**Project kick-off: animated butler for shop doorways**

We supply shops and cafés with nostalgic display figures. Several customers have asked for a butler who stands in the doorway and greets passers-by. We want the first figures working in real shops this season, then 12 a year. It is a premium product. Customers pay for hand work and expect it to be repairable for decades.

**What it does**
- Both arms, the left hand, head, eyes and mouth move in a repeating performance of 10 to 15 s. The hands carry nothing.
- Each arm swings at least 25°, the head turns at least 20° to each side and the left hand twists at least 60°.

**Where it stands**
- Height 1.2 to 1.6 m, on a base no larger than 350 × 400 mm.
- No more than 25 kg, so that staff can carry it in each evening.
- It must stay upright on a 10° slope in any direction.
- Indoors at an open door: dry, but with large seasonal swings in humidity. It runs 10 h a day and should need no service in its first year.

**People will touch it**
- Someone who holds a hand or the chin must feel no more than 20 N, and holding an arm or twisting the head must not cause damage.
- A child may lean on the fingertips with 30 N.

**Supply and safety**
- 230 V, 50 Hz, 14 W, from a Swiss type 12 socket.
- Earthed appliance to EN 60335-1.

**Service**
- The works must be reached with hand tools, without breaking glue or paint.

**Who makes it**
A wood-carving shop with a small metalworking corner. There is no money for moulds, and nobody on the staff writes control software.

---

**1. What a doorway asks of the figure**

At one performance every 12 s, ten hours make 3,000 cycles a day. The lifting loads are small, so wear and handling set the design. The hardest handling case is 30 N on a fingertip. On a base 300 mm wide the figure would tip sideways at an estimated 12.7°, less than 3° past the slope. So the plinth takes the full 350 mm that the brief allows: tan 12.7° × 175 / 150 gives about 14.7°, for 0.4 kg more. A 10° slope then needs the centre of mass below 175 / tan 10° = 990 mm, and heavy pieces go low.

**2. One motor for six motions**

Six servos would need a power supply, a controller, software and wires through moving joints. This shop can't support that. One synchronous gearmotor turning six disc cams keeps the timing in the shape of the cams. I take a 230 V, 14 W motor with 5 rpm and 3 N m, which gives the 12 s cycle directly.

**3. The works go in the trunk**

The plinth is 70 mm high. Less its 18 mm top and 6 mm floor, 46 mm is left, and the motor is 60 mm across. Six long controls would also have to pass through the legs. The trunk has the room and is close to every joint.

A motor in line with the camshaft would end 116 mm from the middle, outside a waist of 94 mm half width. So it lies below the camshaft, inside the frame, and drives it through two equal 48-tooth gears of module 1.5. The trunk's hollow is stepped to follow frame and gears.

The cams are 6 mm acetal at 16 mm pitch. Their steel followers carry nylon rollers at 42 mm, and the arm rods stand at 84 mm, so a 24 mm rod stroke needs only about 12 mm at the cam. Lifted directly, the cam would shrink to 28 − 12 = 16 mm radius, against a hub flange of 15 mm.

**4. A wooden body that stays tight**

A moulded glass-fibre shell would be lighter, but it needs moulds for 12 figures a year. Carved pine suits the shop. Maple serves for hands, cuffs, collar and pleats, where detail is fine or handled.

Wood shrinks, so glue alone shouldn't hold the figure up. Two M10 tie rods, 76 mm apart, clamp the steel hip plate, legs, maple ankle posts and plinth top together. Five disc springs under each rod give 2.3 kN, and an estimated 1.9 kN after 0.5 mm of shrinkage. The 50 mm ankles, chamfered at the foot, resist rocking fore and aft with 2 × 1.9 kN × 24 mm = 91 N m even then. The figure tips at less than 40 N m.

**5. Arms that give way**

- **Lifting:** an arm asks about 25 N at its rod, on a 43.5 mm lever: 1.1 N m. The steepest part of the cam lifts the rod 20 mm per radian, so the camshaft needs 25 N × 20 mm = 0.5 N m. The arms rise in turn, so these loads don't add.
- **Held down:** a spring in the rod yields from 36 N, well above the arm's 25 N, and reaches about 58 N after the full stroke. At the wrist, 265 mm from the shoulder, that is 58 × 43.5 / 265 = 10 N for someone who holds it square to that radius. Pressed straight down, the lowered hand has a lever of 190 mm at the palm and 134 mm at the wrist: 13 N and 19 N, less a few newtons for the arm's own weight. The motor then sees about 47 N × 20 mm = 0.9 N m at mid-stroke, well inside 3 N m.
- **The rod's spring:** to keep the wrist to 20 N, it may end at no more than 20 × 134 / 43.5 = 61 N. Sixteen coils of 1.4 mm wire would end at 87 N and press the wrist with 28 N. So it has 18 coils of 1.2 mm wire, 12 mm across and 94 mm long when free. Fitted at 54 mm, it has 30 mm left after the full stroke and closes up only at 24 mm. At 58 N the wire carries about 920 MPa, less than half the strength of hard-drawn spring wire.
- **Lifted by hand:** the lever simply leaves its rod.
- **Leaned on:** a 10 mm pin, 48 mm below the shoulder, meets the trunk 3° past the swing. At the bottom of the swing the fingertips are 265 mm ahead of the shoulder, so 30 N there puts 166 N on the pin. Over 24 mm of pine, that is 0.7 MPa, where pine bears over 2 MPa across the grain.

Each 10 mm shoulder shaft runs in two bronze bushes in an aluminium housing.

**6. Twisting the left hand**

A second shaft through the bent sleeve would need joints. A sheathed wire passes the bend and turns a drum of 10 mm radius; 12.2 mm of pull gives 70°. The follower's spring pulls the wire and a torsion spring returns the hand, so a held hand meets only springs: about 30 N on the wire, or 10 N at the edge of the palm, 30 mm out. When someone leans on the fingers, the cuff catches the 6 mm shaft: 30 N × 137 mm bends it to about 200 MPa, half the yield of cold-drawn free-cutting steel. The right hand's 12 mm beech dowel sees about 25 MPa, a quarter of its strength.

**7. Three controls through one neck**

Turning the head must not move jaw or eyes. Their controls therefore run on the neck axis: a 5 mm eye rod inside an 8 mm jaw tube inside the 16 mm neck tube.

- **Neck:** a tiller drives the tube through a sprung ball. It lets go at about 0.25 N m, where the head asks 0.08 N m.
- **Jaw:** a relief spring works at 11 to 18 N, on a 30 mm lever against 46 mm under the chin and 62 mm at its front. That is 12 N and 9 N before friction.
- **Eyes:** one sliding bar turns both glass eyes by ±20°.

**8. Mains wiring inside wood**

Fuse, two-pole switch and glands sit in a closed box of flame-retardant ABS behind the heels. The sheathed cord rises through a PVC conduit in the right leg to a latching plug. Frame and motor are earthed. No electric wire crosses a moving joint.

**9. How the pieces are made**

- **Carved forms:** routed in pine or maple without a mould, most of them from a flat back; the hands are carved from both sides.
- **Hat, neck, ankles, cuffs, buttons:** turned.
- **Plinth:** sawn and routed boards with a plywood top and floor.
- **Frame plates, followers, levers:** laser-cut steel or brass. Bearing seats are reamed afterwards, because a laser edge is no running fit.
- **Guide bar, neck bar, arm hubs, tiller:** milled aluminium. Both seats of each rod are reamed in one pass.
- **Cams:** milled acetal sheet. At one set per figure, a changed gesture costs only a new disc.
- **Shafts, cam hubs, bearing housings:** turned from steel, brass or aluminium bar. The gears are turned, then hobbed.
- **Mains box:** milled ABS.
- **Teeth:** sintered nylon.
- **Coil springs:** wound from spring steel wire.
- **Bought:** gearmotor, eyes, bushes, disc springs, mains fittings, wire and sheath.

**10. Assembly**

1. Glue the plinth and fit the mains box.
2. Glue shoes, ankles and legs; insert the conduit.
3. Build the movement on its right side plate: cams, followers, rods, neck column, left plate with motor, hip plate. Run it on the bench.
4. Lower it on two dowels, plug it in and tighten the tie rods from below until the disc springs are 7 mm high. Screw on the plinth floor.
5. Fit the arms, then the chest, collar and tie.
6. Build jaw and eyes on the neck, grease the eye bar, and close face, head and hat.
7. Test earth and insulation, run in, and close the back and hatch.

For service, the hatch and upper back come off with four screws each. Four chest screws and two collar-band screws then free the chest, which bares the rod adjusters. Four screws at the back free the hat and the back of the head, and two more the face. Each sleeve opens with three screws, and its cuff is glued to the inner half only. Glued shut, the right sleeve would lock in its hub screws, and that arm would have to be replaced whole.

**11. Check against the brief**

| Target | Verdict |
|---|---|
| Cycle 10 to 15 s | Met: 12 s |
| Arms 25°, head 20° each side, hand 60° | Met: 32°, 25°, 70° |
| Height 1.2 to 1.6 m | Met: 1.41 m |
| Base 350 × 400 mm | Met: 350 × 350 mm |
| 25 kg | The pieces add up to about 21.4 kg, 2.9 kg over the first budget; to be weighed |
| 10° slope | Estimated to tip at 14.7° sideways and 15° fore and aft; to be tested |
| 20 N at hand or chin | Chin: 9 to 12 N before friction, to be tested. Hand: 13 N at the palm and at most 19 N at the wrist, straight down; to be tested too |
| Held arm, twisted head | Springs and ball release; to be tested |
| 30 N on fingertips | Stop and wrist shaft carry it; carved fingers and glue to be tested |
| 230 V, 14 W, type 12 plug | Met: the motor is the only load, and the cord has that plug |
| EN 60335-1 | To be tested |
| Seasonal humidity | Rods stay tight by estimate; swelling across the grain against the 3 mm gaps at arms and neck has to be worked out |
| A year without service | To be tested |
| Access with hand tools | Met: all covers are screwed |
| Premium cost | Not costed |
| First figures this season | Not shown; delivery times and shop hours have to be added up |

Weak spots, of which I accept only the third:
- A sideways pull on a hand could still tip the figure and has to be tested: on the raised hand, 900 mm up, 210 N × 175 / 900 = 41 N is enough. The buyer must say what pull to expect; ballast in the plinth up to the 25 kg limit raises this only to 48 N, and more needs a wider base.
- The wrist wire bends at the shoulder in every cycle and will probably wear first. This stays open: it must outlast a year's 1.1 million bends on a rig, or get a wider bend there.
- Setting a rod means taking off the chest.

design.py (build123d, millimetres) builds the pieces and their assembly, and ends with product, the parts list, where each made piece names the folder of its shop programs. Its other words: bodies: what moves as one, the first standing still; joins: how the copies of a body hold; joints: a tree, each at 0 in the pose drawn; stops: copies that meet at the end of a range; couples: gears, screws, belts and cables; followers: pushed along until they touch; springs: their two ends; cables: drawn only; order: each copy with the way it comes from, and how far; show: about six seconds of the product at work; yearly: how many are made in a year; spec: the ratings, loads, sizes and flows of such a product; drives: what moves each axis; tools: tool points with their payload. Part 1 of 4:

FILE: design.py
"""Standing butler automaton: a carved wooden figure whose one gear motor turns six cams for both arms, left hand, head, eyes and jaw.

Left and right are the figure's own: it faces -y, and its left is +x.
"""

from bisect import bisect
from functools import cache
from itertools import accumulate
from math import asin, atan2, copysign, cos, degrees, dist, hypot, pi, radians, sin, sqrt, tan
from typing import NamedTuple

from build123d import *


LOW = (Align.CENTER, Align.CENTER, Align.MIN)
HIGH = (Align.CENTER, Align.CENTER, Align.MAX)
UP, DOWN, LEFT, RIGHT, BACK, FRONT = (0, 0, 1), (0, 0, -1), (1, 0, 0), (-1, 0, 0), (0, 1, 0), (0, -1, 0)
SIDES = (1, -1)

# ---------------------------------------------------------------- plinth
PLINTH_W, PLINTH_D, PLINTH_H = 350, 350, 70
PLINTH_Y = -10
SIDE_BOARD, END_BOARD, REBATE = 32, 40, 18
TOP_T, FLOOR_T = 18, 6
PANEL_W, PANEL_D = PLINTH_W - 2 * SIDE_BOARD, PLINTH_D - 2 * (END_BOARD - REBATE)
FOOT_PLATE = (200, 190, 4.76)  # spreads the pull of the tie rods
FOOT_PLATE_Y = -35
MAINS_PANEL, MAINS_Y = (138, 46, 3), 103  # behind the heels
MAINS_BOX, MAINS_WALLS, MAINS_CORNER = (104, 36, 44), (6, 3), 8  # the closed box under the panel; its end and side walls
GLAND_X, FUSE_X, SWITCH_X, OUTLET = -28, -2, 26, (12, -32)  # the outlet is the second gland, in the box's front wall
DOWEL_D, DOWEL_L = 8, 30
PEG_D, PEG_L = 6, 24

# ---------------------------------------------------------------- shoes and legs
ANKLE_X, ANKLE_Y, SPLAY = 38, 12, 17
ANKLE_D, SOLE_T = 50, 7
ANKLE_TENON = 60  # the ankle's length inside the trouser leg
TURN_UP_Z = 156
SEAT_Z = 694  # the movement stands here
CORD_WAY, CONDUIT_D, CONDUIT_Z = 17, 10, (44, 700)  # ahead of the right tie rod
HIP_DOWELS, HIP_DOWEL_RISE = [(s * 25, -32) for s in SIDES], 8  # they place the movement on the legs
ROD_GROOVE = (22, 14, 23)  # width, depth in the front and in the back
THIGH_ROOM = (16, 68, 470, 660, 36)  # from and to across, from and to in height, depth
# y, half width, height, fullness
SHOE = [(-110, 9, 15, 2.6), (-106, 19, 23, 2.6), (-96, 28, 30, 2.7), (-80, 34, 34, 2.7), (-62, 35, 40, 2.5), (-44, 33, 50, 2.4),
        (-26, 32, 60, 2.8), (0, 31, 68, 3.8), (16, 30, 68, 3.8), (30, 25, 64, 3.2), (39, 17, 58, 3), (43, 9, 48, 3)]
SHOE_CREASES = [([(-22, -44), (0, -50), (22, -44)], 6, -1.4), ([(-20, -57), (0, -62), (20, -57)], 6, -1.2)]
# z, half width, front depth, back depth, fullness, depth of the cleft between the legs
LEGS = [(TURN_UP_Z, 74, 27, 52, 2.5, 15), (185, 73, 28, 50, 2.5, 15), (220, 74.5, 29, 51, 2.4, 16), (265, 79, 33, 55, 2.4, 18), (310, 82.5, 37, 59, 2.4, 20),
        (350, 81.5, 40, 57, 2.4, 22), (388, 80.5, 44, 52, 2.4, 23), (420, 83, 49, 50, 2.4, 25), (460, 89, 52, 53, 2.4, 25), (513, 96, 58, 58, 2.4, 25),
        (565, 102.5, 64, 64, 2.4, 24), (615, 108, 69, 72, 2.4, 21), (660, 110, 72, 80, 2.3, 14), (694, 109.5, 74, 82, 2.2, 3), (715, 108.5, 75, 82, 2.1, 0),
        (762, 102.5, 77, 78, 2.05, 0), (800, 94.5, 78, 72, 2.05, 0)]
LEG_CREST = 0.45
TROUSER_FOLDS = [([(16, 462), (44, 440), (68, 454)], 9, -3), ([(10, 440), (40, 404), (76, 426)], 10, -3.2), ([(32, 388), (52, 386), (74, 404)], 9, -2),
                 ([(6, 196), (22, 198), (40, 226)], 9, -2.5), ([(56, 230), (66, 220), (78, 211)], 9, -2.5)]
FLY_FOLD = [([(-48, 706), (-18, 692), (-4, 655)], 13, -3)]

# ---------------------------------------------------------------- trunk
TRUNK_TOP, HATCH_TOP = 1104, 914
# z, half width before the armholes are cut, front depth, back depth, fullness
TRUNK = [(SEAT_Z, 113.5, 77, 86, 2.8), (738, 110, 80, 85, 2.8), (765, 105, 81, 81, 2.8), (795, 98, 82, 76, 2.8), (832, 94, 82, 73, 2.8), (867, 93.5, 82, 73, 2.8),
         (898, 97, 82, 74, 2.8), (912, 104, 83, 75, 2.65), (926, 118, 83, 76, 2.35), (950, 129, 86, 77, 2.25), (1000, 144, 85, 77, 2.2), (1040, 148, 78, 73, 2.2),
         (1062, 145, 72, 69, 2.2), (1076, 139, 67, 66, 2.1), (1088, 116, 63, 63, 2.1), (1098, 92, 60, 60, 2.1), (TRUNK_TOP, 76, 58, 58, 2.1)]
ARMHOLE_X, ARMHOLE_LEAN, ARM_GAP = 130, 8, 3
COVER_LIP, COVER_LIP_Z = 5, 1089  # the back is a cover, whose edge stands proud on top of the shoulders
HEM = [(120, 812), (94, 791), (47, 759), (19, 739), (0, 755)]
HEM_R = 7.5  # the cutter's radius at the waistcoat's points
CHEST_FOLD = [([(6, 940), (60, 939), (92, 946), (104, 985)], 11, -2.6)]
WAISTCOAT_FOLDS = [([(-60, 826), (-34, 815), (-2, 814)], 7, -2), ([(-64, 812), (-36, 800), (-2, 798)], 7, -2), ([(24, 843), (42, 846), (60, 860)], 7, -2),
                   ([(24, 831), (40, 829), (58, 832)], 7, -1.8), ([(24, 781), (42, 786), (60, 800)], 7, -2), ([(24, 770), (38, 768), (54, 772)], 7, -1.5),
                   ([(4, 962), (-2, 925), (0, 850), (0, 745)], 6, -1.3)]
BUTTONS, BUTTON_X, BUTTON_D, BUTTON_SEAT = (916, 850, 785), 17, 16, 80
SHIRT_V = [(9, 957), (29, 994), (45, 1030), (58, 1064)]
SHIRT_TOP, SHIRT_SEAT, PLEAT = 1100, 61, 11
TIE_Z, TIE_SEAT = 1089, 70
ROOM = [(82, 20, 850), (74, 42, 1056), (63, 55, 1060)]  # half width, depth and top of the steps that hollow the trunk
CUTTER_R = 10  # inside corners of the hollows
SHOULDER_Z = 1020
WIRE_DROP = 31  # the wrist wire crosses this far under the shoulder axis
OVERRUN = 3  # degrees from the end of a cam's travel to the stop
ARM_STOP_R, ARM_STOP_D, ARM_STOP_L = 48, 10, 40  # a pin in each arm hub that swings in a notch of the trunk

# ---------------------------------------------------------------- collar and tie
NECK_D, NECK_GAP = 84, 3
COLLAR_Z, COLLAR_TILT, COLLAR_EDGE = 1126, 12, 2.5
# half of each ring of the collar, from the front round to the back; it has corners at the wing's tip and notch
COLLAR_FOOT = [(0, -67, 0), (22, -64, 0), (40, -54, 0), (43, -47, 0), (45, -39, 0), (55, -12, 0), (50, 24, 0), (29, 46, 0), (0, 54, 0)]
COLLAR_RIM = [(0, -79, 11), (26, -82, 21), (52, -77, 21), (48, -65, 25), (48, -52, 31), (65, -12, 39), (57, 33, 33), (33, 57, 28), (0, 65, 26)]
COLLAR_LIP = [(0, -40, 9), (13, -38, 15), (23, -33, 17), (27, -30, 17), (30, -26, 17), (40, -6, 17), (35, 23, 19), (20, 39, 18), (0, 44, 17)]
# x, half height, thickness, fullness
BOW = [(0, 20, 25, 2.8), (10, 18.5, 23, 2.8), (18, 14, 14, 2.8), (26, 17, 16, 3), (40, 21.5, 19, 3.4), (53, 24.5, 20, 3.6), (58, 24, 17, 3.6), (61, 22, 11, 3.6)]
BOW_FOLDS = [([(19, 6), (36, 9), (56, 14)], 4, -2.4), ([(19, 0), (36, -0.5), (54, -1)], 4, -2.4), ([(19, -6), (35, -9), (52, -15)], 4, -2.4)]
KNOT_FOLD = [([(-9, 14), (0, 3), (12, -8)], 4.5, -2), ([(-9, -14), (-2, -9), (9, -11)], 4, -1.6)]

# ---------------------------------------------------------------- arms
ARM_SWING = 32
SLEEVE_X, SLEEVE_LEAN, SLEEVE_TOE = 147, 4, 3
CUFF, FOREARM_DIP = (-134, -229), 22
# along the arm; front edge y, z; back edge y, z; outer and inner thickness; place of the crest between the edges
SLEEVE = [(0, -10, 54, 10, 54, 3, 6, 0.5), (12, -24, 48, 24, 48, 9, 14, 0.5), (30, -37, 34, 37, 34, 15, 22, 0.5), (66, -46, 0, 46, 0, 24, 32, 0.5),
          (116, -47, -50, 46, -50, 32, 39, 0.5), (151, -45, -85, 45, -85, 37, 36, 0.5), (184, -44, -115, 44, -120, 39, 35, 0.5),
          (220, -48, -137, 42, -163, 39, 35, 0.5), (250, -56, -148, 28, -198, 39, 36, 0.5), (280, -68, -156, -10, -221, 38, 36, 0.48),
          (314, -89, -167, -52, -243, 36, 35, 0.45), (350, -118, -181, -85, -263, 33, 33, 0.41)]
CUFF_ABOVE, CUFF_BELOW, CUFF_HALF = 34, 53, 31
SLEEVE_FOLDS = [([(-62, -92), (-30, -104), (5, -128)], 9, -3), ([(-66, -122), (-32, -134), (8, -162)], 9, -3.5), ([(-70, -136), (-44, -164), (-16, -200)], 10, -2.8),
                ([(-92, -148), (-72, -185), (-56, -222)], 8, -2.5), ([(-42, -30), (-20, -58), (10, -78)], 10, -2), ([(-138, -100), (-90, -218), (-42, -336)], 6, -1.8)]
CUFF_RING_D, CUFF_RING_L, CUFF_SPIGOT, WRIST_D = 56, 9, (28, 14), 42
WRIST_GAP = 2
WRIST_RANGE = (-10, 60)
WRIST_STOP_R, WRIST_STOP_D, WRIST_STOP_L = 10, 4, 20  # a pin in the left hand that swings in a slot of the cuff
CAP_D, CAP_SEAT = 21, 168
# along the hand, thumb edge, little-finger edge, back, palm
PALM = [(0, 20, -20, -16, 16), (10, 20, -21, -15, 15), (24, 25, -27, -15, 15), (42, 31, -31, -14, 13), (60, 34, -32, -12, 10), (70, 33, -31, -10.5, 9.5), (77, 30, -28, -8, 6.5), (82, 26, -25, -3.5, 1.5)]
PALM_LINES = [([(26, 56), (2, 46), (-24, 33)], 4.5, -1.5), ([(27, 62), (0, 58), (-28, 57)], 4.5, -1.4), ([(22, 52), (3, 35), (-2, 10)], 6, -1.8)]
# each digit: x, y, z and radius from root to tip
LEFT_DIGITS = [[(12, 20, 0, 11), (27, 37, 0, 13), (45, 53, 2, 10), (56, 66, 8, 8.8), (65, 78, 18, 7)],
               [(28, 58, -1, 8), (35, 80, 0, 7.8), (38, 102, 1, 7.8), (38, 122, 7, 7)],
               [(14, 60, -1, 8), (16, 82, -1, 7.7), (18, 106, -2, 7.8), (18, 128, 2, 7)],
               [(0, 60, -1, 8), (-3, 80, -1, 7.6), (-2, 102, -4, 7.6), (-1, 122, -3, 7)],
               [(-14, 54, -1, 8), (-21, 74, -2, 7.2), (-23, 94, -6, 7), (-25, 111, -6, 6.3)]]
RIGHT_DIGITS = [[(8, 20, 0, 11), (20, 35, 0, 13), (34, 50, 2, 10), (43, 63, 6, 8.8), (50, 76, 8, 7)],
                [(15, 58, -1, 8), (20, 80, -1, 7.8), (21, 104, -3, 7.8), (22, 123, 6, 7)],
                [(1, 60, -1, 8), (1, 82, -1, 7.7), (1, 108, -4, 7.8), (1, 129, 6, 7)],
                [(-14, 60, -1, 8), (-18, 80, -1, 7.6), (-19, 104, -3, 7.6), (-19, 123, 7, 7)],
                [(-26, 54, -1, 8), (-35, 74, -2, 7.2), (-40, 94, -1, 7), (-45, 111, 6, 6.3)]]
LEFT_WEB, RIGHT_WEB, WEB_R = ((27, 65, -1), (48, 57, 3)), ((15, 64, -1), (37, 55, 3)), 6.5
LEFT_ROLL, RIGHT_ROLL, RIGHT_DROOP = 35, 16, 16

# ---------------------------------------------------------------- head, about the neck axis
HEAD_TURN = 20
HEAD_SWING = 25  # to each side
NECK_STOP_R, NECK_STOP_D, NECK_STOP_L, NECK_STOP_SEAT = 23, 12, 65, 40  # a peg under the neck that swings in a notch of the chest
NECK_Z, CHIN_Z, NECK_TOP, NECK_SPIGOT = 1114, 1154, 1176, 60
# z, half width, depth of the face, depth of the back, fullness of the face
HEAD = [(CHIN_Z, 42.5, 76, 42.5, 2), (1159, 44.2, 85, 43, 2), (1168, 47.5, 92, 43.5, 2.05), (1182, 53, 92, 46, 2.3), (1200, 59, 93, 51, 2.7), (1220, 63, 93, 55, 3.2),
        (1240, 64, 90, 56, 3.5), (1262, 64, 88, 54, 3.2), (1290, 65, 91, 50, 2.9), (1326, 63, 88, 42, 2.6)]
TEMPLE_X = 61
EYE_X, EYE_Y, EYE_Z, EYE_D, EYE_GAZE = 28, -72, 1265, 26, 12
EYE_OPENING = (23, 15)
JAW_W, JAW_SLIT, JAW_BACK, MOUTH_Z, SMILE, LIP_Z = 50, 1, 58, 1211, 6, 1196
# centre, half width, half height, rise
FACE_SWELLS = [((0, 1238), 17, 16, 13), ((0, 1252), 14, 30, 9), ((12, 1234), 10, 10, 6.5), ((39, 1235), 24, 22, 8), ((27, 1271), 23, 17, -4.5), ((EYE_X, EYE_Z), 18, 14, 4.5),
               ((8, 1167), 18, 13, 2.5), ((0, 1179), 24, 7, -2), ((0, 1163), 5, 11, -2)]
FACE_LINES = [([(7, 1284), (24, 1293), (40, 1290), (54, 1278)], 5, 2.6), ([(12, 1265), (28, 1276), (44, 1264)], 3.6, 1.8), ([(12, 1262), (28, 1255), (44, 1261)], 3.4, 1.6),
              ([(14, 1255), (29, 1250), (46, 1256)], 3.2, -1), ([(42, 1263), (49, 1265), (57, 1269)], 2.8, -1.2), ([(42, 1259), (49, 1258), (57, 1256)], 2.8, -1.2),
              ([(17, 1240), (28, 1225), (35, 1204)], 6, -2.2)]
LIPS = [([(-30, 1219), (0, 1214), (30, 1219)], 6, 3.5), ([(-30, 1203), (-15, 1193), (0, 1190), (15, 1193), (30, 1203)], 9, 6)]
# z, front edge, back edge, thickness
LOCK = [(1205, -31, -22, 4), (1209, -35, -16, 7), (1218, -36, -6, 8), (1230, -42, 12, 12), (1248, -48, 24, 17), (1270, -50, 26, 17), (1295, -52, 22, 13), (1320, -52, 16, 9)]
HAT_AT, HAT_TIP, HAT_COCK = (0, -27, 1289), 21, 13
BRIM_D, BRIM_H, BRIM_FLOOR, CROWN_D, CROWN_H = 208, 30, 18, 148, 125
BRIM_R, DOME_R, DOME_LEAN = 24, 90, 12
CROWN_TOP = 26  # the wood over the hollow
RIBBON, RIBBON_ARC = (26, 60, 1), 359.5  # from, to, thickness

# ---------------------------------------------------------------- the movement
SHEET, BRASS_SHEET, BEND_R = 2.66, 1.52, 3
FRAME_X, FRAME_Y, FRAME_Z = 56, 52, (700, 1052)
HIP_PLATE_D, HIP_FLANGE, HIP_SCREW_Y, HIP_SCREW_Z = 96, 25, 36, 17
MODULE, TEETH, BACKLASH, GEAR_W, GEAR_L, GEAR_X = 1.5, 48, 0.1, 9, 17, 62
MOTOR_Z, MOTOR_D, MOTOR_HOLES, MOTOR_SHAFT_D = 750, 60, 48, 8
CAM_Z = MOTOR_Z + MODULE * TEETH
SHAFT_D, SHAFT_FLAT, RUNNING = 10, 4, 0.04
CAM_T, CAM_MEAN_R, CAM_PITCH, CAM_OFFSET = 6, 28, 16, 2.7
STATION = {name: CAM_PITCH * (k - 3) for k, name in enumerate(("right arm", "neck", "jaw", "eyes", "wrist", "left arm"))}
HUB_SPIGOT, HUB_FLANGE, HUB_BOSS, HUB_SCREW_R, HUB_SET = (16, 2.5), (30, 3.5), (20, CAM_PITCH - CAM_T), 12, 6.7  # each boss butts on the next cam
ROLLER_D, ROLLER_ARM, FOLLOWER_ARM, FOLLOWER_NOSE, FOLLOWER_BOSS, HORN, HORN_NOSE = 14, 42, 84, 7, 8, 30, 5
FOLLOWER_Z = CAM_Z + CAM_MEAN_R + ROLLER_D / 2
ROD_Y = ROLLER_ARM - FOLLOWER_ARM
BAR_D, LEVER_HUB_D, ROLLER_BORE, JAW_SLEEVE_BORE, HOUSING_BORE, NECK_HOUSING_BORE = 8, 11, 5.6, 4.1, 14, 20
ROD_D, ROD_THREAD, FOOT_D, FOOT_L, FOOT_FLATS, ROD_START = 5, 10, 10, 12, (8, 6), 7
GUIDE_Z, GUIDE_H, GUIDE_T, GUIDE_WEB, GUIDE_Y, GUIDE_SCREW_Y = 894, 44, 10, 8, (-55, -24), -33
GUIDE_FLANGES = (GUIDE_T / 2, GUIDE_H - GUIDE_T / 2)
CHEST_SCREWS = [(s * 40, GUIDE_Z + z) for z in GUIDE_FLANGES for s in SIDES]
WIRE_X, HOOK_DROP, HOOK_TAB = STATION["wrist"] + 2, 8.5, 3.5
SHOULDER_ARM, SHOULDER_NOSE, SHAFT_START, CLIP_X = 43.5, 8, 28, 52.8
HOUSING_L, HOUSING_D, HOUSING_FLANGE, HOUSING_SCREW_R = 60, 22, (42, 6), 16
HUB_FACE, ARM_HUB_W, ARM_HUB_T, ARM_HUB_L, ARM_HUB_TAIL = 139, 24, 6, 18, 64
HUB_SCREWS, HUB_GRIP, HUB_RECESS = [(s * 6.5, -drop) for drop in (17, 66) for s in SIDES], 8.5, (ARM_HUB_W + 0.2, 20)
ARM_ROD_SPAN = SHOULDER_Z - SHOULDER_NOSE - FOLLOWER_Z - FOLLOWER_NOSE
OVERLOAD_CLIP, PLUNGER_D, PLUNGER_L, PLUNGER_BORE, LEVER_OFFSET = 88, 14, 31, 5.1, 5.5
NECK_TUBE_D, NECK_TUBE_Z, NECK_BAR_Z, NECK_BAR, NECK_HOUSING_Z, NECK_SCREW_R = 16, (1002, 1186), 1040, (52, 10), (1020, 1098), 19
CRANK_Y, CRANK_Z, CRANK_ARM, CRANK_PIN, CRANK_NOSE = -12, 974, 30, (8, 26), 7.5
TILLER_Z, TILLER_T, TILLER_W, TILLER_ARM, TILLER_TAIL = 1007.7, 10, 10, 22, 20
NECK_TUBE_WALL, TUBE_SEAT, DETENT_BALL, DETENT_SEAT = 2.5, (12, 9), 3.5, 3.2
NECK_SPRING_BAR, WRIST_SPRING_BAR, BAR_ANCHOR_X = (45, 992.5), (ROD_Y, 755), -8
CROSS_BARS = [(ROLLER_ARM, FOLLOWER_Z), (CRANK_Y, CRANK_Z), NECK_SPRING_BAR, WRIST_SPRING_BAR]
WIRE_EYE, TERMINALS, EARTH_STUD = (8, 960), (ANKLE_Y - CORD_WAY, 766), (30, 762)
TERMINAL_BODY, PLUG_BODY, PLUG_NOSE = (22, 24, 26), (16, 30, 10), (14, 8, 8)
POLES, CONTACT_D, CONTACT_SPAN, CONTACT_PIN = (-4.4, 0, 4.4), 3, (-1, 7), (1.6, 5)  # the live side has sleeves, sunk in the plug's nose
JAW_TUBE_D, JAW_TUBE_WALL, JAW_TUBE_END, JAW_FOOT_L, JAW_COLLAR_L, RELIEF_L = 8, 1.2, 2.5, 45, 11, 16
JAW_PIVOT, JAW_NOSE, JAW_LEVER_X, JAW_HORN, JAW_SCREWS, JAW_SCREW_Z = (-30, 1206), 4, -8, (52, 22), (1, 15), 1184
BLOCK_T, BLOCK_BACK, PILLAR_X, PILLAR_D, BLOCK_SCREWS = 10, 16, 20, 10, [(s * 13, -14) for s in SIDES]
WING_X, WING_Y, FACE_SCREW_X = 44.5, (-7, -1), 40.5  # the head block's wings, to which the face is screwed
BRIDGE_Z, BRIDGE_T = 1236, 4.76
EYE_BAR_Z = BRIDGE_Z + BRIDGE_T + 0.04
EYE_ARM, EYE_LEVER_Z, EYE_GUIDES = 14, 1243, [(s * 16, -44) for s in SIDES]
EYE_CRANK_Z, EYE_CRANK_ARM, EYE_CRANK_DROP, EYE_CRANK_NOSE, EYE_CRANK_RISE = 1264, 18, 16, 3, 3.5
POST, POST_Y, POST_SCREW, POST_PIN = (8, 12), 6.8, -2, 3.5  # it holds the crank over the middle of the eye rod
EYE_BAR_PIN, EYE_BAR_ANCHOR, BRIDGE_ANCHOR, EYE_BAR_EDGE = (2 - EYE_CRANK_ARM, -5), (10, -33), (-29, -33), 3
WRIST_SHAFT_D, DRUM_R, WRIST_BLOCK_Z, WRIST_SLOT_Z, WRIST_BLOCK_Y, WRIST_SLOT_Y, DRUM_GROOVE_Z = 6, 10, (-66, -22), (-56, -32), (-23, 8), -14, -36
WRIST_SCREWS = [(-16, -61), (-16, -27)]
HAND_Z = 6
COIL_R, COIL_WIRE, COIL_TURNS, COIL_PITCH, COIL_Z, COIL_LEGS, COIL_PRELOAD = 6.2, 0.8, 7, 1, -52.5, (19, 9), 150
ANCHOR_GROOVE, SPRING_GROOVE = 13.5, (STATION["wrist"] - 1, 4.5, 2)
CLINCH = {3: (4.2, 6.3, 1.5), 4: (5.4, 7.9, 2)}  # hole, body and height of the self-clinching nuts

# One turn of the camshaft: (degrees of the cam, degrees of the axis). The arms lift in turn, so that their loads don't add up.
HALF_SWING = ARM_SWING / 2
MOTION = {"right arm": [(0, HALF_SWING), (30, HALF_SWING), (130, -HALF_SWING), (220, -HALF_SWING), (330, HALF_SWING)],
          "left arm": [(0, -HALF_SWING), (40, -HALF_SWING), (150, HALF_SWING), (230, HALF_SWING), (330, -HALF_SWING)],
          "neck": [(0, HEAD_TURN), (35, HEAD_SWING), (55, HEAD_SWING), (170, -HEAD_SWING), (220, -HEAD_SWING), (335, HEAD_TURN)],
          "eyes": [(0, EYE_GAZE), (25, 20), (40, 20), (100, -20), (195, -20), (255, 20), (325, 20)],
          "wrist": [(0, LEFT_ROLL), (65, WRIST_RANGE[0]), (130, WRIST_RANGE[0]), (225, WRIST_RANGE[1]), (300, WRIST_RANGE[1])],
          "jaw": [(0, 0), (10, 0), (40, 12), (70, 2), (100, 10), (130, 0), (180, 0), (210, 12), (240, 2), (270, 12), (300, 0)]}


# ================================================================ carving: smooth forms on a flat back
def fair(rows, at):
    """The row at that first value, on curves that pass through all rows and never overshoot them."""
    k = min(max(bisect([row[0] for row in rows], at) - 1, 0), len(rows) - 2)

    def rate(i):
        i = min(max(i, 0), len(rows) - 2)
        return [(v - u) / (rows[i + 1][0] - rows[i][0]) for u, v in zip(rows[i], rows[i + 1])]

    slopes = [[2 * p * q / (p + q) if p * q > 0 else 0 for p, q in zip(rate(i - 1), rate(i))] for i in (k, k + 1)]
    h = rows[k + 1][0] - rows[k][0]
    t = (at - rows[k][0]) / h
    return [(1 + 2 * t) * (1 - t) ** 2 * a + t * (1 - t) ** 2 * h * p + t * t * (3 - 2 * t) * b + t * t * (t - 1) * h * q for a, b, p, q in zip(rows[k], rows[k + 1], *slopes)]


def stations(rows, step, start=None, end=None):
    """Faired rows at even steps along the outline."""
    start, end = rows[0][0] if start is None else start, rows[-1][0] if end is None else end
    fine = [fair(rows, start + (end - start) * k / 400) for k in range(401)]
    run = [0, *accumulate(hypot(b[0] - a[0], max(abs(v - u) for u, v in zip(a[1:], b[1:]))) for a, b in zip(fine, fine[1:]))]
    count, places = round(run[-1] / step), [(s, row[0]) for s, row in zip(run, fine)]
    return [fair(rows, fair(places, run[-1] * k / count)[1]) for k in range(count + 1)]


def arch(a, b, height, fullness, crest=0.5):
    """A section from the edge a over the crest to the edge b. Fullness 2 is an ellipse, 4 nearly square."""
    points = []
    for k in range(161):
        across = copysign(abs(cos(pi * k / 160)) ** (2 / fullness), k - 80)
        s = crest + across * (crest if across < 0 else 1 - crest)
        points.append((a[0] + (b[0] - a[0]) * s, a[1] + (b[1] - a[1]) * s, height * sin(pi * (k % 160) / 160) ** (2 / fullness)))
    return points


def bell(t):
    return cos(pi * t / 2) ** 2 if abs(t) < 1 else 0


def swell(centre, half_width, half_height, rise):
    """An oval boss or hollow."""
    return lambda u, v: rise * bell(hypot((u - centre[0]) / half_width, (v - centre[1]) / half_height))


def stroke(through, half_width, rise):
    """A ridge or a gouge cut along a curve, running out at both ends."""
    curve = Edge.make_spline([Vector(p) for p in through])
    line = [tuple(curve @ (k / 16))[:2] for k in range(17)]
    (u0, u1), (v0, v1) = [(min(c) - half_width, max(c) + half_width) for c in zip(*line)]

    def height(u, v):
        if not (u0 < u < u1 and v0 < v < v1):
            return 0
        feet = []
        for k, (a, b) in enumerate(zip(line, line[1:])):
            t = min(max(((u - a[0]) * (b[0] - a[0]) + (v - a[1]) * (b[1] - a[1])) / dist(a, b) ** 2, 0), 1)
            feet.append((hypot(u - a[0] - t * (b[0] - a[0]), v - a[1] - t * (b[1] - a[1])), (k + t) / 8 - 1))
        away, along = min(feet)
        return rise * bell(away / half_width) * bell(along ** 3)

    return height


def strokes(lines):
    return [stroke(*line) for line in lines]


def paired(cuts):
    """The same cuts on both sides of the middle."""
    return [*cuts, *(lambda u, v, cut=cut: cut(-u, v) for cut in cuts)]


def carving(sections, spots, relief=(), at=Plane.XY, side=1, all_round=False):
    """A loft through sections that stand on a plane. The relief raises its top, or with all_round its flanks too."""
    wires = []
    for fine in sections:
        run = [0, *accumulate(dist(a, b) for a, b in zip(fine, fine[1:]))]
        middle, top, points = (Vector(fine[0]) + Vector(fine[-1])) / 2, max(p[2] for p in fine), []
        for k in range(spots + 1):
            i = min(bisect(run, run[-1] * k / spots), len(run) - 1)
            t = (run[-1] * k / spots - run[i - 1]) / (run[i] - run[i - 1])
            u, v, h = (a + (b - a) * t for a, b in zip(fine[i - 1], fine[i]))
            rise, h = sum(cut(u, v) for cut in relief), h * (0 < k < spots)
            if all_round:
                u, v, h = Vector(u, v, h) + (Vector(u, v, h) - middle).normalized() * rise
            else:
                h += rise * (1 - bell(2 * h / top))
            points.append(at.from_local_coords((u, v, side * h)))
        wires.append(Wire([Edge.make_spline(points, parameters=list(range(spots + 1))), Edge.make_line(points[-1], points[0])]))
    return Solid.make_loft(wires)


def mirrored(half):
    """A whole outline from its +x half."""
    return [*half, *((-p[0], *p[1:]) for p in reversed(half) if p[0])]


# ================================================================ features that many pieces share
class Bore(NamedTuple):
    """A drilled hole: tap is the length of its thread, sink the diameter of its countersink."""
    at: tuple
    along: tuple
    d: float
    depth: float
    tap: float = 0
    sink: float = 0
    ream: bool = False
    flat: bool = False


PITCH = {2: 0.4, 3: 0.5, 4: 0.7, 5: 0.8, 6: 1.0}


def drill(bores):
    """Drills the part that is being built."""
    tools = []
    for bore in bores:
        r = bore.d / 2
        core = r - PITCH[bore.d] / 2 if 0 < bore.tap < bore.depth else r
        mouth = [(bore.sink / 2, 0), (r, bore.sink / 2 - r)] if bore.sink else [(r, 0)]
        step = [(r, bore.tap), (core, bore.tap)] if core < r else []
        profile = [(0, 0), *mouth, *step, (core, bore.depth), (0, bore.depth + 0.6 * core * (not bore.flat))]
        bit = Solid.revolve(Face(Wire.make_polygon([(x, 0, z) for x, z in profile])), 360, Axis.Z)
        tools.append(Plane(bore.at, z_dir=bore.along) * bit)
    add(tools, mode=Mode.SUBTRACT)


def pocket(plane, u0, u1, v0, v1, depth, radius=CUTTER_R):
    """Routs a pocket with round corners into the part that is being built."""
    with BuildSketch(plane, mode=Mode.PRIVATE) as outline:
        with Locations(((u0 + u1) / 2, (v0 + v1) / 2)):
            RectangleRounded(abs(u1 - u0), abs(v1 - v0), radius)
    extrude(outline.sketch, amount=depth, mode=Mode.SUBTRACT)


def turned(profile):
    """Revolves a profile of (radius, z) about the z axis of the part that is being built."""
    with BuildSketch(Plane.XZ, mode=Mode.PRIVATE) as section:
        Polygon(*profile, align=None)
    revolve(section.sketch, axis=Axis.Z)


def trim(plane):
    """Takes away all that lies on the side to which the plane faces."""
    add(plane * Solid.make_box(1600, 1600, 800, Plane((-800, -800, 0))), mode=Mode.SUBTRACT)


def toward(at, way, x_dir=None):
    """The place of a piece whose z axis points that way."""
    return Plane(at, x_dir=x_dir, z_dir=way).location


def seen_from(frame, bores):
    """Holes given in the figure's frame, in the frame of one piece."""
    axes = [Axis(bore.at, bore.along).located(frame.inverse()) for bore in bores]
    return [bore._replace(at=tuple(axis.position), along=tuple(axis.direction)) for bore, axis in zip(bores, axes)]


def flipped(bores):
    """The holes of a piece that is mirrored about its XY plane."""
    return [b._replace(at=(*b.at[:2], -b.at[2]), along=(*b.along[:2], -b.along[2])) for b in bores]


def spot(frame, *at):
    return tuple(round(c, 3) for c in (frame * Pos(*at)).position)


def heading(frame, way):
    return tuple(round(c, 6) for c in (frame * Pos(*way)).position - frame.position)


# ================================================================ where the limbs stand
SHOULDER = Pos(0, 0, SHOULDER_Z)
RAISED = SHOULDER * Rot(-ARM_SWING, 0, 0) * SHOULDER.inverse()
SHOULDERS = {1: SHOULDER, -1: RAISED * SHOULDER}
HEAD_AT = Rot(0, 0, HEAD_TURN)
HAT = Pos(HAT_AT) * Rot(-HAT_TIP, HAT_COCK, 0)
COLLAR = Pos(0, 0, COLLAR_Z) * Rot(COLLAR_TILT, 0, 0)
FOREARM = toward((*CUFF, 0), (-cos(radians(FOREARM_DIP)), -sin(radians(FOREARM_DIP)), 0), UP)  # in the sleeve: z runs out of the cuff, y is up


def sleeve_at(side):
    hanging = Pos(side * SLEEVE_X, 0, SHOULDER_Z) * Rot(0, -side * SLEEVE_LEAN, -side * SLEEVE_TOE) * Plane.YZ.location
    return hanging if side > 0 else RAISED * hanging


def hub_at(side):
    """The arm hub's seat; its tail hangs straight down in the middle of the swing."""
    return SHOULDERS[side] * Rot(HALF_SWING, 0, 0) * toward((side * HUB_FACE, 0, 0), (side, 0, 0), (0, side, 0))


def shoe_at(side):
    return Pos(side * ANKLE_X, ANKLE_Y, PLINTH_H) * Rot(0, 0, side * SPLAY)


def armhole(side):
    return Plane((side * ARMHOLE_X, 0, SHOULDER_Z), z_dir=(side, 0, -tan(radians(ARMHOLE_LEAN))))


# ================================================================ the carved forms
@cache
def legs_form(side):
    """Front (1) or back (-1) of the trousers: two legs that touch, with a round-bottomed cleft between them."""
    sections = []
    for z, half, front, back, fullness, cleft in stations(LEGS, 5 if side > 0 else 12, end=None if side > 0 else SEAT_Z):
        depth, crest = front if side > 0 else back, LEG_CREST * half
        flank = arch((half, z), (2 * crest - half, z), depth, fullness)[:81]
        inner = [(x, z, depth - cleft * (1 - (hypot(x, 6) - 6) / (hypot(crest, 6) - 6)) ** 2.6) for x in (crest * k / 40 for k in range(39, -1, -1))]
        sections.append(mirrored(flank + inner))
    return carving(sections, 60, paired(strokes(TROUSER_FOLDS)) + strokes(FLY_FOLD) if side > 0 else (), Plane.XZ, side)


@cache
def trunk_form(side, start, end):
    """Front (1) or back (-1) of the trunk between two heights."""
    rows = stations(TRUNK, 4 if side > 0 else 5, start, end)
    if side < 0:
        rows = [(z, half + COVER_LIP * (1 - bell(max(z - COVER_LIP_Z, 0) / 5)), *rest) for z, half, *rest in rows]
    sections = [arch((-half, z), (half, z), front if side > 0 else back, fullness) for z, half, front, back, fullness in rows]
    return carving(sections, 72 if side > 0 else 36, paired(strokes(CHEST_FOLD)) + strokes(WAISTCOAT_FOLDS) if side > 0 else (), Plane.XZ, side)


@cache
def sleeve_form(side):
    """Outer (1) or inner (-1) half of the left sleeve."""
    cuff = (SLEEVE[-1][0] + 32, *spot(FOREARM, 0, CUFF_ABOVE, 0)[:2], *spot(FOREARM, 0, -CUFF_BELOW, 0)[:2], CUFF_HALF, CUFF_HALF, CUFF_ABOVE / (CUFF_ABOVE + CUFF_BELOW))
    sections = [arch((y0, z0), (y1, z1), outer if side > 0 else inner, 2.1, crest) for _, y0, z0, y1, z1, outer, inner, crest in stations([*SLEEVE, cuff], 5.5)]
    return carving(sections, 30, strokes(SLEEVE_FOLDS), side=side, all_round=True)


@cache
def face_form():
    middle = [swell(*s) for s in FACE_SWELLS if s[0][0] == 0] + strokes(LIPS)
    sides = paired([swell(*s) for s in FACE_SWELLS if s[0][0]] + strokes(FACE_LINES))
    return carving([arch((-half, z), (half, z), depth, fullness) for z, half, depth, _, fullness in stations(HEAD, 1.9)], 110, middle + sides, Plane.XZ)


def waves(pitch, rise):
    """Wavy strands of hair that run downward."""
    return lambda u, v: rise * cos(2 * pi * (u + pitch / 4 * sin(v * 2 / pitch)) / pitch)


def digit(joints):
    """A finger: round sections along its joints, closed by a dome."""
    rows = [(s, *joint) for s, joint in zip([0, *accumulate(dist(a[:3], b[:3]) for a, b in zip(joints, joints[1:]))], joints)]
    rings = []
    for s, *centre, radius in stations(rows, 7):
        way = (Vector(fair(rows, s + 1)[1:4]) - Vector(fair(rows, s - 1)[1:4])).normalized()
        rings.append((Vector(centre), way, radius))
    tip, way, radius = rings[-1]
    rings += [(tip + way * radius * sin(radians(a)), way, radius * cos(radians(a))) for a in (25, 45, 62, 76)]
    return Solid.make_loft([Wire.make_circle(r, Plane(c, x_dir=w.cross(Vector(UP)).cross(w) * -1, z_dir=w)) for c, w, r in rings])


def web(start, end):
    """The fold of skin between forefinger and thumb."""
    return Solid.make_cylinder(WEB_R, dist(start, end), Plane(start, z_dir=Vector(end) - Vector(start)))


def palm(drift):
    """The palm, which drifts toward the thumb by so much over its length."""
    rings, lines = [], strokes(PALM_LINES)
    for y, thumb, little, back, front in stations(PALM, 2.5):
        x = drift * (y / PALM[-1][0]) ** 1.5
        inside = [(u, y, h + sum(line(u - x, y) for line in lines) * h / front) for u, _, h in arch((little + x, y), (thumb + x, y), front, 2.4)[:-1:8]]
        ring = inside + arch((thumb + x, y), (little + x, y), back, 2.4)[:-1:8]
        rings.append(Wire([Edge.make_spline([Vector(p) for p in ring], periodic=True, parameters=list(range(len(ring) + 1)))]))
    return Solid.make_loft(rings)


# ================================================================ plinth
END_Y = (PLINTH_D - END_BOARD) / 2
CORNER_DOWELS = (20, 40)  # heights
TOP_DOWELS = (-90, 0, 90)
SIDE_BOARD_HOLES = [Bore((y, z, SIDE_BOARD), DOWN, DOWEL_D, DOWEL_L / 2 + 1)
                    for y, z in [*((s * END_Y, z) for s in SIDES for z in CORNER_DOWELS), *((y, PLINTH_H - TOP_T / 2) for y in TOP_DOWELS)]]
FLOOR_SCREWS = [(s * 80, PANEL_D / 2 - REBATE / 2) for s in SIDES]
END_BOARD_HOLES = [*(Bore((s * PANEL_W / 2, z, END_BOARD / 2), (-s, 0, 0), DOWEL_D, DOWEL_L / 2 + 1) for s in SIDES for z in CORNER_DOWELS),
                   *(Bore((x, FLOOR_T, PLINTH_D / 2 - y), BACK, 2, 16) for x, y in FLOOR_SCREWS)]
PANEL_SCREWS = [(s * (MAINS_PANEL[0] / 2 - 7), t * 14) for s in SIDES for t in SIDES]
RISER = (-ANKLE_X, ANKLE_Y - CORD_WAY)
PLINTH_TOP_HOLES = [*(Bore((s * ANKLE_X, ANKLE_Y - PLINTH_Y, TOP_T), DOWN, 11, TOP_T) for s in SIDES), Bore((RISER[0], RISER[1] - PLINTH_Y, TOP_T), DOWN, CONDUIT_D + 0.5, TOP_T),
                    *(Bore((x, MAINS_Y - PLINTH_Y + y, TOP_T), DOWN, 2.1, 14) for x, y in PANEL_SCREWS),
                    *(Bore((s * PANEL_W / 2, y, TOP_T / 2), (-s, 0, 0), DOWEL_D, DOWEL_L / 2 + 1) for s in SIDES for y in TOP_DOWELS)]
PLINTH_FLOOR_HOLES = [Bore((x, s * y, FLOOR_T), DOWN, 3.4, FLOOR_T, sink=6.2) for x, y in FLOOR_SCREWS for s in SIDES]


def make_plinth_side():
    with BuildPart() as board:
        Box(PLINTH_D, PLINTH_H, SIDE_BOARD, align=(Align.CENTER, Align.MIN, Align.MIN))
        drill(SIDE_BOARD_HOLES)
    return board.part


def make_plinth_end():
    with BuildPart() as board:
        Box(PANEL_W, PLINTH_H, END_BOARD - REBATE, align=(Align.CENTER, Align.MIN, Align.MIN))
        with Locations((0, FLOOR_T, 0)):  # the land between the rebates for top and floor
            Box(PANEL_W, PLINTH_H - TOP_T - FLOOR_T, END_BOARD, align=(Align.CENTER, Align.MIN, Align.MIN))
        drill(END_BOARD_HOLES)
    return board.part


def make_plinth_top():
    with BuildPart() as panel:
        with BuildSketch():
            Rectangle(PANEL_W, PANEL_D)
            with Locations((0, MAINS_Y - PLINTH_Y)):
                RectangleRounded(MAINS_BOX[0] + 1, MAINS_BOX[1] + 1, MAINS_CORNER, mode=Mode.SUBTRACT)
        extrude(amount=TOP_T)
        drill(PLINTH_TOP_HOLES)
    return panel.part


def make_plinth_floor():
    with BuildPart() as panel:  # shuts the mains wiring in
        Box(PANEL_W - 1, PANEL_D - 1, FLOOR_T, align=LOW)
        drill(PLINTH_FLOOR_HOLES)
    return panel.part


# ================================================================ shoes and legs
ANKLE_L = TURN_UP_Z + ANKLE_TENON - PLINTH_H
ANKLE_HOLES = [Bore((0, -CORD_WAY, z), way, CONDUIT_D + 0.2, ANKLE_L / 2) for z, way in ((ANKLE_L, DOWN), (0, UP))]
ANKLE_SOCKETS = [Bore((s * ANKLE_X, ANKLE_Y, TURN_UP_Z), UP, ANKLE_D, ANKLE_TENON) for s in SIDES]
HIP_DOWEL_HOLES = [Bore((*at, SEAT_Z), DOWN, DOWEL_D, DOWEL_L - HIP_DOWEL_RISE) for at in HIP_DOWELS]
LEG_DOWELS = [(s * x, z) for s in SIDES for x, z in ((62, 310), (86, 620))]


def parting_holes(places, side):
    """Dowel holes in the flat back of a front (1) or back (-1) half."""
    return [Bore((x, 0, z), (0, -side, 0), DOWEL_D, DOWEL_L / 2 + 1) for x, z in places]


def make_shoe():
    with BuildPart() as shoe:
        add(carving([arch((-half, y), (half, y), height - SOLE_T, fullness) for y, half, height, fullness in stations(SHOE, 2.5)], 36, strokes(SHOE_CREASES), Plane.XY.offset(SOLE_T)))
        with BuildSketch():  # the sole, whose welt stands out all round
            with BuildLine():
                Spline(*mirrored([(0, SHOE[0][0] - 3), *((half + 2, y + copysign(1, y)) for y, half, _, _ in SHOE[1:-1]), (0, SHOE[-1][0] + 3)]), periodic=True)
            make_face()
        extrude(amount=SOLE_T)
        Cylinder(ANKLE_D / 2, ANKLE_L, align=LOW, mode=Mode.SUBTRACT)
    return shoe.part


def make_ankle():
    with BuildPart() as ankle:  # a post from the plinth through the shoe into the leg, so that the tie rod clamps along the grain
        Cylinder(ANKLE_D / 2 - 0.05, ANKLE_L, align=LOW)
        fillet(ankle.edges().sort_by(Axis.Z)[-1], CUTTER_R)
        Hole(5.5)
        chamfer(ankle.edges().filter_by(GeomType.CIRCLE).group_by(SortBy.RADIUS)[0] + ankle.faces().sort_by(Axis.Z)[0].outer_wire().edges(), 0.8)
        drill(ANKLE_HOLES)
    return ankle.part


def above_hem():
    """The outline of all that lies above the waistcoat's hem."""
    with BuildSketch(Plane.XZ, mode=Mode.PRIVATE) as outline:
        Polygon(*mirrored([(200, 1200), (200, HEM[0][1]), *HEM])[::-1], align=None)
        fillet(outline.vertices().filter_by_position(Axis.X, -100, 100), HEM_R)
    return outline.sketch


def hollow_trunk(side, bottom):
    for half, depth, top in ROOM:
        pocket(Plane.XZ, -half, half, bottom, top, side * depth)


def rod_grooves(side):
    """The ankles' sockets, and over them the ways for tie rods and conduit."""
    with BuildPart(mode=Mode.PRIVATE) as socket:  # it runs out straight toward the joint face, where the cutter comes in
        with BuildSketch():
            SlotCenterPoint((0, side * ANKLE_Y), (0, 0), ANKLE_D)
        extrude(amount=ANKLE_TENON)
        fillet(socket.edges().group_by(Axis.Z)[-1], CUTTER_R)
    for s, bore in zip(SIDES, ANKLE_SOCKETS):
        add(Pos(bore.at) * socket.part, mode=Mode.SUBTRACT)
        pocket(Plane.XZ, s * ANKLE_X - ROD_GROOVE[0] / 2, s * ANKLE_X + ROD_GROOVE[0] / 2, TURN_UP_Z + ANKLE_TENON - 2.5 * CUTTER_R, SEAT_Z + 30, side * ROD_GROOVE[side])
        pocket(Plane.XZ, s * THIGH_ROOM[0], s * THIGH_ROOM[1], *THIGH_ROOM[2:4], side * THIGH_ROOM[4])


def make_legs_front():
    with BuildPart() as legs:
        add(legs_form(1))
        extrude(above_hem(), amount=100, both=True, mode=Mode.SUBTRACT)
        hollow_trunk(1, SEAT_Z)
        rod_grooves(1)
        drill(parting_holes(LEG_DOWELS, 1) + INSERT_HOLES[:2] + HIP_DOWEL_HOLES)
    return legs.part


def make_legs_back():
    with BuildPart() as legs:
        add(legs_form(-1))
        rod_grooves(-1)
        drill(parting_holes(LEG_DOWELS, -1))
    return legs.part


# ================================================================ trunk
TRUNK_DOWELS = [(s * 75, 1078) for s in SIDES]  # they place the back, which is only screwed on
HATCH_GAP, HEM_GAP = 0.5, 0.08
HATCH_SCREWS, HATCH_GRIP = [(s * x, z) for x, z in ((95, 716), (85, 895)) for s in SIDES], 16
BACK_SCREWS = [(s * x, z) for x, z in ((94, 940), (100, 1062)) for s in SIDES]
HATCH_HOLES, BACK_HOLES = ([bore for x, z in screws for bore in (Bore((x, HATCH_GRIP + 52, z), FRONT, 9, 52, flat=True), Bore((x, 0, z), BACK, 4.5, HATCH_GRIP + 1))]
                           for screws in (HATCH_SCREWS, BACK_SCREWS))
VENTS = [Bore((x, ROOM[2][1], z), BACK, 8, 33) for x in range(-40, 41, 20) for z in (730, 880)]  # for the motor's heat
INSERT_HOLES = [Bore((x, 0, z), FRONT, 6.5, 13) for x, z in HATCH_SCREWS + BACK_SCREWS]
CHEST_HOLES = [Bore((x, -ROOM[2][1], z), FRONT, 6.5, 13) for x, z in CHEST_SCREWS]
BAND_SCREWS = [Pos(s * 50, -23, TRUNK_TOP) * Rot(55, 0, 0) * Pos(0, 0, -16) for s in SIDES]  # pocket screws, reached with the back off
BAND_POCKETS = [bore for at in BAND_SCREWS for bore in (Bore(spot(at, 0, 0, -16), heading(at, UP), 9.5, 16), Bore(spot(at, 0, 0, 0), heading(at, UP), 3.8, 20, sink=7.2))]
BAND_HOLES = [Bore(spot(at, 0, 0, 13), heading(at, UP), 2.3, 18) for at in BAND_SCREWS]
BUTTON_HOLES = [bore for z in BUTTONS for bore in (Bore((BUTTON_X, -BUTTON_SEAT - 5, z), BACK, BUTTON_D + 0.5, 5, flat=True), Bore((BUTTON_X, -BUTTON_SEAT, z), BACK, 8, 9))]


def shirt_outline(top, gap=0.0):
    with BuildSketch(Plane.XZ.offset(SHIRT_SEAT), mode=Mode.PRIVATE) as outline:
        Polygon(*mirrored([(x - gap, z + gap) for x, z in SHIRT_V] + [(SHIRT_V[-1][0] - gap, top)]), align=None)
        fillet(outline.vertices().group_by(Axis.Y)[0], 5)
    return outline.sketch


def shoulder_ways(side):
    """Armholes, and notches for the shoulder bearings, the neck bearing with the head's stop, and the arms' stop pins with the wrist wire."""
    neck = NECK_STOP_R * sin(radians(HEAD_SWING + OVERRUN)) + NECK_STOP_D / 2
    for s in SIDES:
        trim(armhole(s))
    pocket(Plane.XZ, -160, 160, SHOULDER_Z - 13, SHOULDER_Z + 13, side * 13)
    pocket(Plane.XZ, -neck, neck, SHOULDER_Z, TRUNK_TOP + 20, NECK_STOP_R + 8 if side > 0 else -16)
    pocket(Plane.XZ, -160, 160, SHOULDER_Z - ARM_STOP_R - 7, SHOULDER_Z - WIRE_DROP + 6, side * (ARM_STOP_R * sin(radians(HALF_SWING + OVERRUN)) + ARM_STOP_D / 2))


def make_trunk_front():
    with BuildPart() as trunk:  # only screwed to the movement: it comes off forward for setting the rods
        add(trunk_form(1, HEM[3][1] - 4, TRUNK_TOP))
        extrude(Pos(0, 0, HEM_GAP) * above_hem(), amount=100, both=True, mode=Mode.INTERSECT)
        extrude(shirt_outline(TRUNK_TOP + 10), amount=40, mode=Mode.SUBTRACT)
        hollow_trunk(1, SEAT_Z)
        shoulder_ways(1)
        drill(parting_holes(TRUNK_DOWELS, 1) + BUTTON_HOLES + INSERT_HOLES[2:] + CHEST_HOLES + BAND_POCKETS)
    return trunk.part


def make_trunk_back():
    with BuildPart() as trunk:
        add(trunk_form(-1, HATCH_TOP, TRUNK_TOP - HATCH_GAP))
        hollow_trunk(-1, SEAT_Z)
        shoulder_ways(-1)
        drill(parting_holes(TRUNK_DOWELS, -1) + BACK_HOLES)
    return trunk.part


def make_hatch():
    with BuildPart() as hatch:  # its edge stands proud of the hips
        add(trunk_form(-1, SEAT_Z + HATCH_GAP, HATCH_TOP - HATCH_GAP))
        hollow_trunk(-1, SEAT_Z - 30)
        drill(HATCH_HOLES + VENTS)
    return hatch.part

def make_shirt_front():
    def pleats(x, z):
        return 1.3 * cos(2 * pi * z / PLEAT) * (1 - bell(max(abs(x) - 10, 0) / 6)) * bell(max(z - SHIRT_V[-1][1] + PLEAT, 0) / PLEAT)

    def chevrons(x, z):
        return 0.9 * cos(2 * pi * (z - hypot(x, 2)) / PLEAT) * (1 - bell(max(SHIRT_V[0][1] + 22 - z, 0) / 8)) * bell(max(abs(x) - 10, 0) / 6)

    def frill(x, z):
        edge = 8 + (z - SHIRT_V[0][1]) / 22 + 1.5 * cos(pi * z / PLEAT)
        return 3.5 * bell(max(abs(x) - edge + 2.5, 0) / 5) * bell(max(SHIRT_V[0][1] + 22 - z, 0) / 8) - 0.9 * bell(hypot(abs(x) - edge / 2, (z + PLEAT) % (2 * PLEAT) - PLEAT) / 3.5)

    with BuildPart() as shirt:  # an inlay of close-grained wood, which holds the fine pleats
        sections = []
        for z, *_ in stations([(SHIRT_V[0][1] - 2, 0), (SHIRT_TOP + 2, 0)], PLEAT / 7):
            _, half, front, _, fullness = fair(TRUNK, min(z, SHIRT_V[-1][1] - 12))
            chest = [(x, z, front * (1 - abs(x / half) ** fullness) ** (1 / fullness) - SHIRT_SEAT + 3 + pleats(x, z) + chevrons(x, z) + frill(x, z)) for x in (k / 2 for k in range(-130, 131))]
            sections.append([(-74, z, 0), *chest, (74, z, 0)])
        add(carving(sections, 100, at=Plane.XZ.offset(SHIRT_SEAT - 5)))
        extrude(shirt_outline(SHIRT_TOP, 0.2), amount=40, mode=Mode.INTERSECT)
        pocket(Plane.XZ.offset(TIE_SEAT), -80, 80, SHIRT_V[-1][1], SHIRT_TOP + 20, 20)  # the bow tie's seat
    return shirt.part


def make_waistcoat_button():
    with BuildPart() as button:
        Cylinder(BUTTON_D / 2, 6, align=LOW)
        fillet(button.edges().sort_by(Axis.Z)[-1], 2.5)
        Cylinder(3.95, 8, align=HIGH)
    return button.part


def make_tie_band():
    with BuildPart() as band:
        for z, half_width, half_depth in ((TRUNK_TOP, 70, 63), (TRUNK_TOP + 40, 61, 60)):
            with BuildSketch(Plane.XY.offset(z)):
                with Locations((0, -6)):
                    Ellipse(half_width, half_depth)
        loft()
        trim(Plane(COLLAR))
        with Locations((0, 0, TRUNK_TOP)):
            Cylinder(NECK_D / 2 + NECK_GAP, 100, mode=Mode.SUBTRACT)
        drill(BAND_HOLES)
    return band.part


def collar_ring(half):
    whole = [Vector(p) for p in mirrored(half) + half[:1]]
    return Wire([Edge.make_spline(whole[a:b + 1], parameters=list(range(b - a + 1))) for a, b in ((0, 2), (2, 4), (4, 12), (12, 14), (14, 16))])


def make_wing_collar():
    with BuildPart() as collar:
        land = [(x * (1 - COLLAR_EDGE / hypot(x, y)), y * (1 - COLLAR_EDGE / hypot(x, y)), z) for x, y, z in COLLAR_RIM]
        well = [(x / 2, y / 2, 6) for x, y, _ in COLLAR_LIP]
        add(Solid.make_loft([collar_ring(ring) for ring in (COLLAR_FOOT, COLLAR_RIM, land, COLLAR_LIP, well)], ruled=True))
        Cylinder(NECK_D / 2 + NECK_GAP, 200, rotation=(-COLLAR_TILT, 0, 0), mode=Mode.SUBTRACT)
    return collar.part


def make_bow_tie():
    with BuildPart() as tie:
        sections = [arch((x, -half), (x, half), thickness, fullness) for x, half, thickness, fullness in stations(sorted(mirrored(BOW)), 1.5)]
        add(carving(sections, 44, paired(strokes(BOW_FOLDS)) + strokes(KNOT_FOLD)))
    return tie.part


# ================================================================ sleeves and hands
SLEEVE_PEGS = [(-28, -70), (18, -182)]
SLEEVE_SCREWS, SLEEVE_GRIP = [(35, -40), (31, -135), (-36, -218)], 14  # each sleeve's outer half is a lid: over the hub's screws, and in the left arm over the wrist works
SLEEVE_HOLLOW = [(8, -36), (2, -108), (0, -150), (-22, -185), spot(FOREARM, 0, -6, -60)[:2]]  # its middle line; the inner half stays solid under the hub
SLEEVE_HOLLOW_W, SLEEVE_HOLLOW_DEPTH = 34, 15


def sleeve_holes(arm, side):
    """Pegs and the screws of hub and lid; in the left arm (1) the wire's way and the wrist's screws, in the right the way to the shaft's end."""
    hub, own = [], [Bore((*at, 0), (0, 0, side), PEG_D, PEG_L / 2 + 1) for at in SLEEVE_PEGS]
    if side < 0:
        hub += [bore for at in HUB_SCREWS for bore in (Bore((*at, HUB_GRIP + 7), DOWN, 11, 7), Bore((*at, HUB_GRIP), DOWN, 4.2, HUB_GRIP + 1, sink=9))]
    if arm < 0:
        hub.append(Bore((0, 0, 0), UP, 12, CAP_SEAT - HUB_FACE + 1))
    if arm < 0 < side:
        hub.append(Bore((0, 0, CAP_SEAT - HUB_FACE + 10), DOWN, CAP_D + 0.5, 10, flat=True))
    if arm > 0 > side:
        hub.append(Bore((0, -WIRE_DROP, 0), UP, 10, 13))
        own += [Bore(spot(FOREARM, -SLEEVE_HOLLOW_DEPTH, y, z), DOWN, 2, 11) for y, z in WRIST_SCREWS]
    if side < 0:
        own += [Bore((*at, 0), DOWN, 2.3, 18) for at in SLEEVE_SCREWS]
    else:
        own += [bore for at in SLEEVE_SCREWS for bore in (Bore((*at, SLEEVE_GRIP + 22), DOWN, 9.5, 22), through(*at, 3.8, SLEEVE_GRIP, sink=7.2))]
    return seen_from(hub_at(arm).inverse() * sleeve_at(arm), hub) + (own if arm > 0 else flipped(own))


def hub_recess(arm):
    """Lets the arm hub into the inner half that is being built."""
    with BuildSketch(Plane(sleeve_at(arm).inverse() * hub_at(arm)), mode=Mode.PRIVATE) as outline:
        SlotCenterPoint((0, -ARM_HUB_TAIL / 2), (0, 0), HUB_RECESS[0])
    extrude(outline.sketch, amount=-HUB_RECESS[1], mode=Mode.SUBTRACT)


@cache
def sleeve_half(side):
    """Outer (1) or inner (-1) half of the left sleeve, hollowed."""
    with BuildPart() as half:
        add(sleeve_form(side))
        if side < 0:  # this face is parallel to the armhole in the middle of the swing
            facing = Plane(armhole(1).offset(ARM_GAP).origin, z_dir=-armhole(1).z_dir)
            trim(Plane(sleeve_at(1).inverse() * SHOULDER * Rot(ARM_SWING / 2, 0, 0) * SHOULDER.inverse() * facing.location))
        line = SLEEVE_HOLLOW if side > 0 else SLEEVE_HOLLOW[1:]
        with BuildSketch():
            for a, b in zip(line, line[1:]):
                SlotCenterPoint(((a[0] + b[0]) / 2, (a[1] + b[1]) / 2), b, SLEEVE_HOLLOW_W)
            with Locations(spot(FOREARM, 0, -12, -CUFF_SPIGOT[1] - 34)[:2]):  # room for the wrist works
                RectangleRounded(68, 54, 6, rotation=FOREARM_DIP)
        extrude(amount=side * SLEEVE_HOLLOW_DEPTH, mode=Mode.SUBTRACT)
        with BuildSketch():  # the slit between the two points of the cuff
            with Locations(spot(FOREARM, 0, -CUFF_BELOW, 0)[:2]):
                RectangleRounded(50, 26, 6, rotation=FOREARM_DIP)
        extrude(amount=side * 2, mode=Mode.SUBTRACT)
        with Locations(FOREARM):
            Cylinder(CUFF_SPIGOT[0] / 2 + 0.1, 2 * CUFF_SPIGOT[1] + 10, mode=Mode.SUBTRACT)
    return half.part


def make_left_sleeve_outer():
    with BuildPart() as sleeve:
        add(sleeve_half(1))
        drill(sleeve_holes(1, 1))
    return sleeve.part


def make_left_sleeve_inner():
    with BuildPart() as sleeve:
        add(sleeve_half(-1))
        hub_recess(1)
        drill(sleeve_holes(1, -1))
    return sleeve.part


def make_right_sleeve_outer():
    with BuildPart() as sleeve:
        mirror(sleeve_half(1), about=Plane.XY)
        drill(sleeve_holes(-1, 1))
    return sleeve.part


def make_right_sleeve_inner():
    with BuildPart() as sleeve:
        mirror(sleeve_half(-1), about=Plane.XY)
        hub_recess(-1)
        drill(sleeve_holes(-1, -1))
    return sleeve.part


def make_pivot_cap():
    with BuildPart() as cap:
        Cylinder(CAP_D / 2, 11, align=LOW)
        fillet(cap.edges().sort_by(Axis.Z)[-1], 2)
        Cylinder(5.95, 10, align=HIGH)
    return cap.part


CUFF_RECESS = 5
WRIST_DOWEL_D, CUFF_STEADY, CUFF_SLOT = 12, 6.5, 4.5  # the left cuff's bore catches the shaft if the hand is leant on


def cuff_blank(bore):
    with BuildPart() as cuff:
        Cylinder(CUFF_RING_D / 2, CUFF_RING_L, align=LOW)
        fillet(cuff.edges().sort_by(Axis.Z)[-1], 3)
        Cylinder(CUFF_SPIGOT[0] / 2, CUFF_SPIGOT[1], align=HIGH)
        with Locations((0, 0, CUFF_RING_L)):
            CounterBoreHole(bore / 2, WRIST_D / 2 + WRIST_GAP, CUFF_RECESS)
    return cuff.part


def cuff_slot():
    with BuildSketch(Plane.XY.offset(CUFF_RING_L - CUFF_RECESS), mode=Mode.PRIVATE) as slot:
        with BuildLine(mode=Mode.PRIVATE):
            sweep_of_pin = CenterArc((0, 0), WRIST_STOP_R, WRIST_RANGE[0] - OVERRUN, WRIST_RANGE[1] - WRIST_RANGE[0] + 2 * OVERRUN)
        SlotArc(sweep_of_pin, WRIST_STOP_D + 1)
    return slot.sketch


def make_left_cuff():
    with BuildPart() as cuff:
        add(cuff_blank(CUFF_STEADY))
        extrude(cuff_slot(), amount=CUFF_SLOT, dir=DOWN, mode=Mode.SUBTRACT)
    return cuff.part


def make_right_cuff():
    return cuff_blank(WRIST_DOWEL_D)


WRIST_PIN_AT = 14
LEFT_HAND_HOLES = [Bore((0, 0, 0), BACK, 6, 26), Bore((0, WRIST_PIN_AT, -15.1), UP, 2, 20), Bore((-WRIST_STOP_R, 0, 0), BACK, WRIST_STOP_D, WRIST_STOP_L - HAND_Z)]
RIGHT_WRIST = Plane((0, 4, 0), x_dir=LEFT, z_dir=(0, cos(radians(RIGHT_DROOP)), sin(radians(RIGHT_DROOP))))
RIGHT_HAND_HOLES = [Bore(tuple(RIGHT_WRIST.origin), tuple(RIGHT_WRIST.z_dir), WRIST_DOWEL_D, 23)]
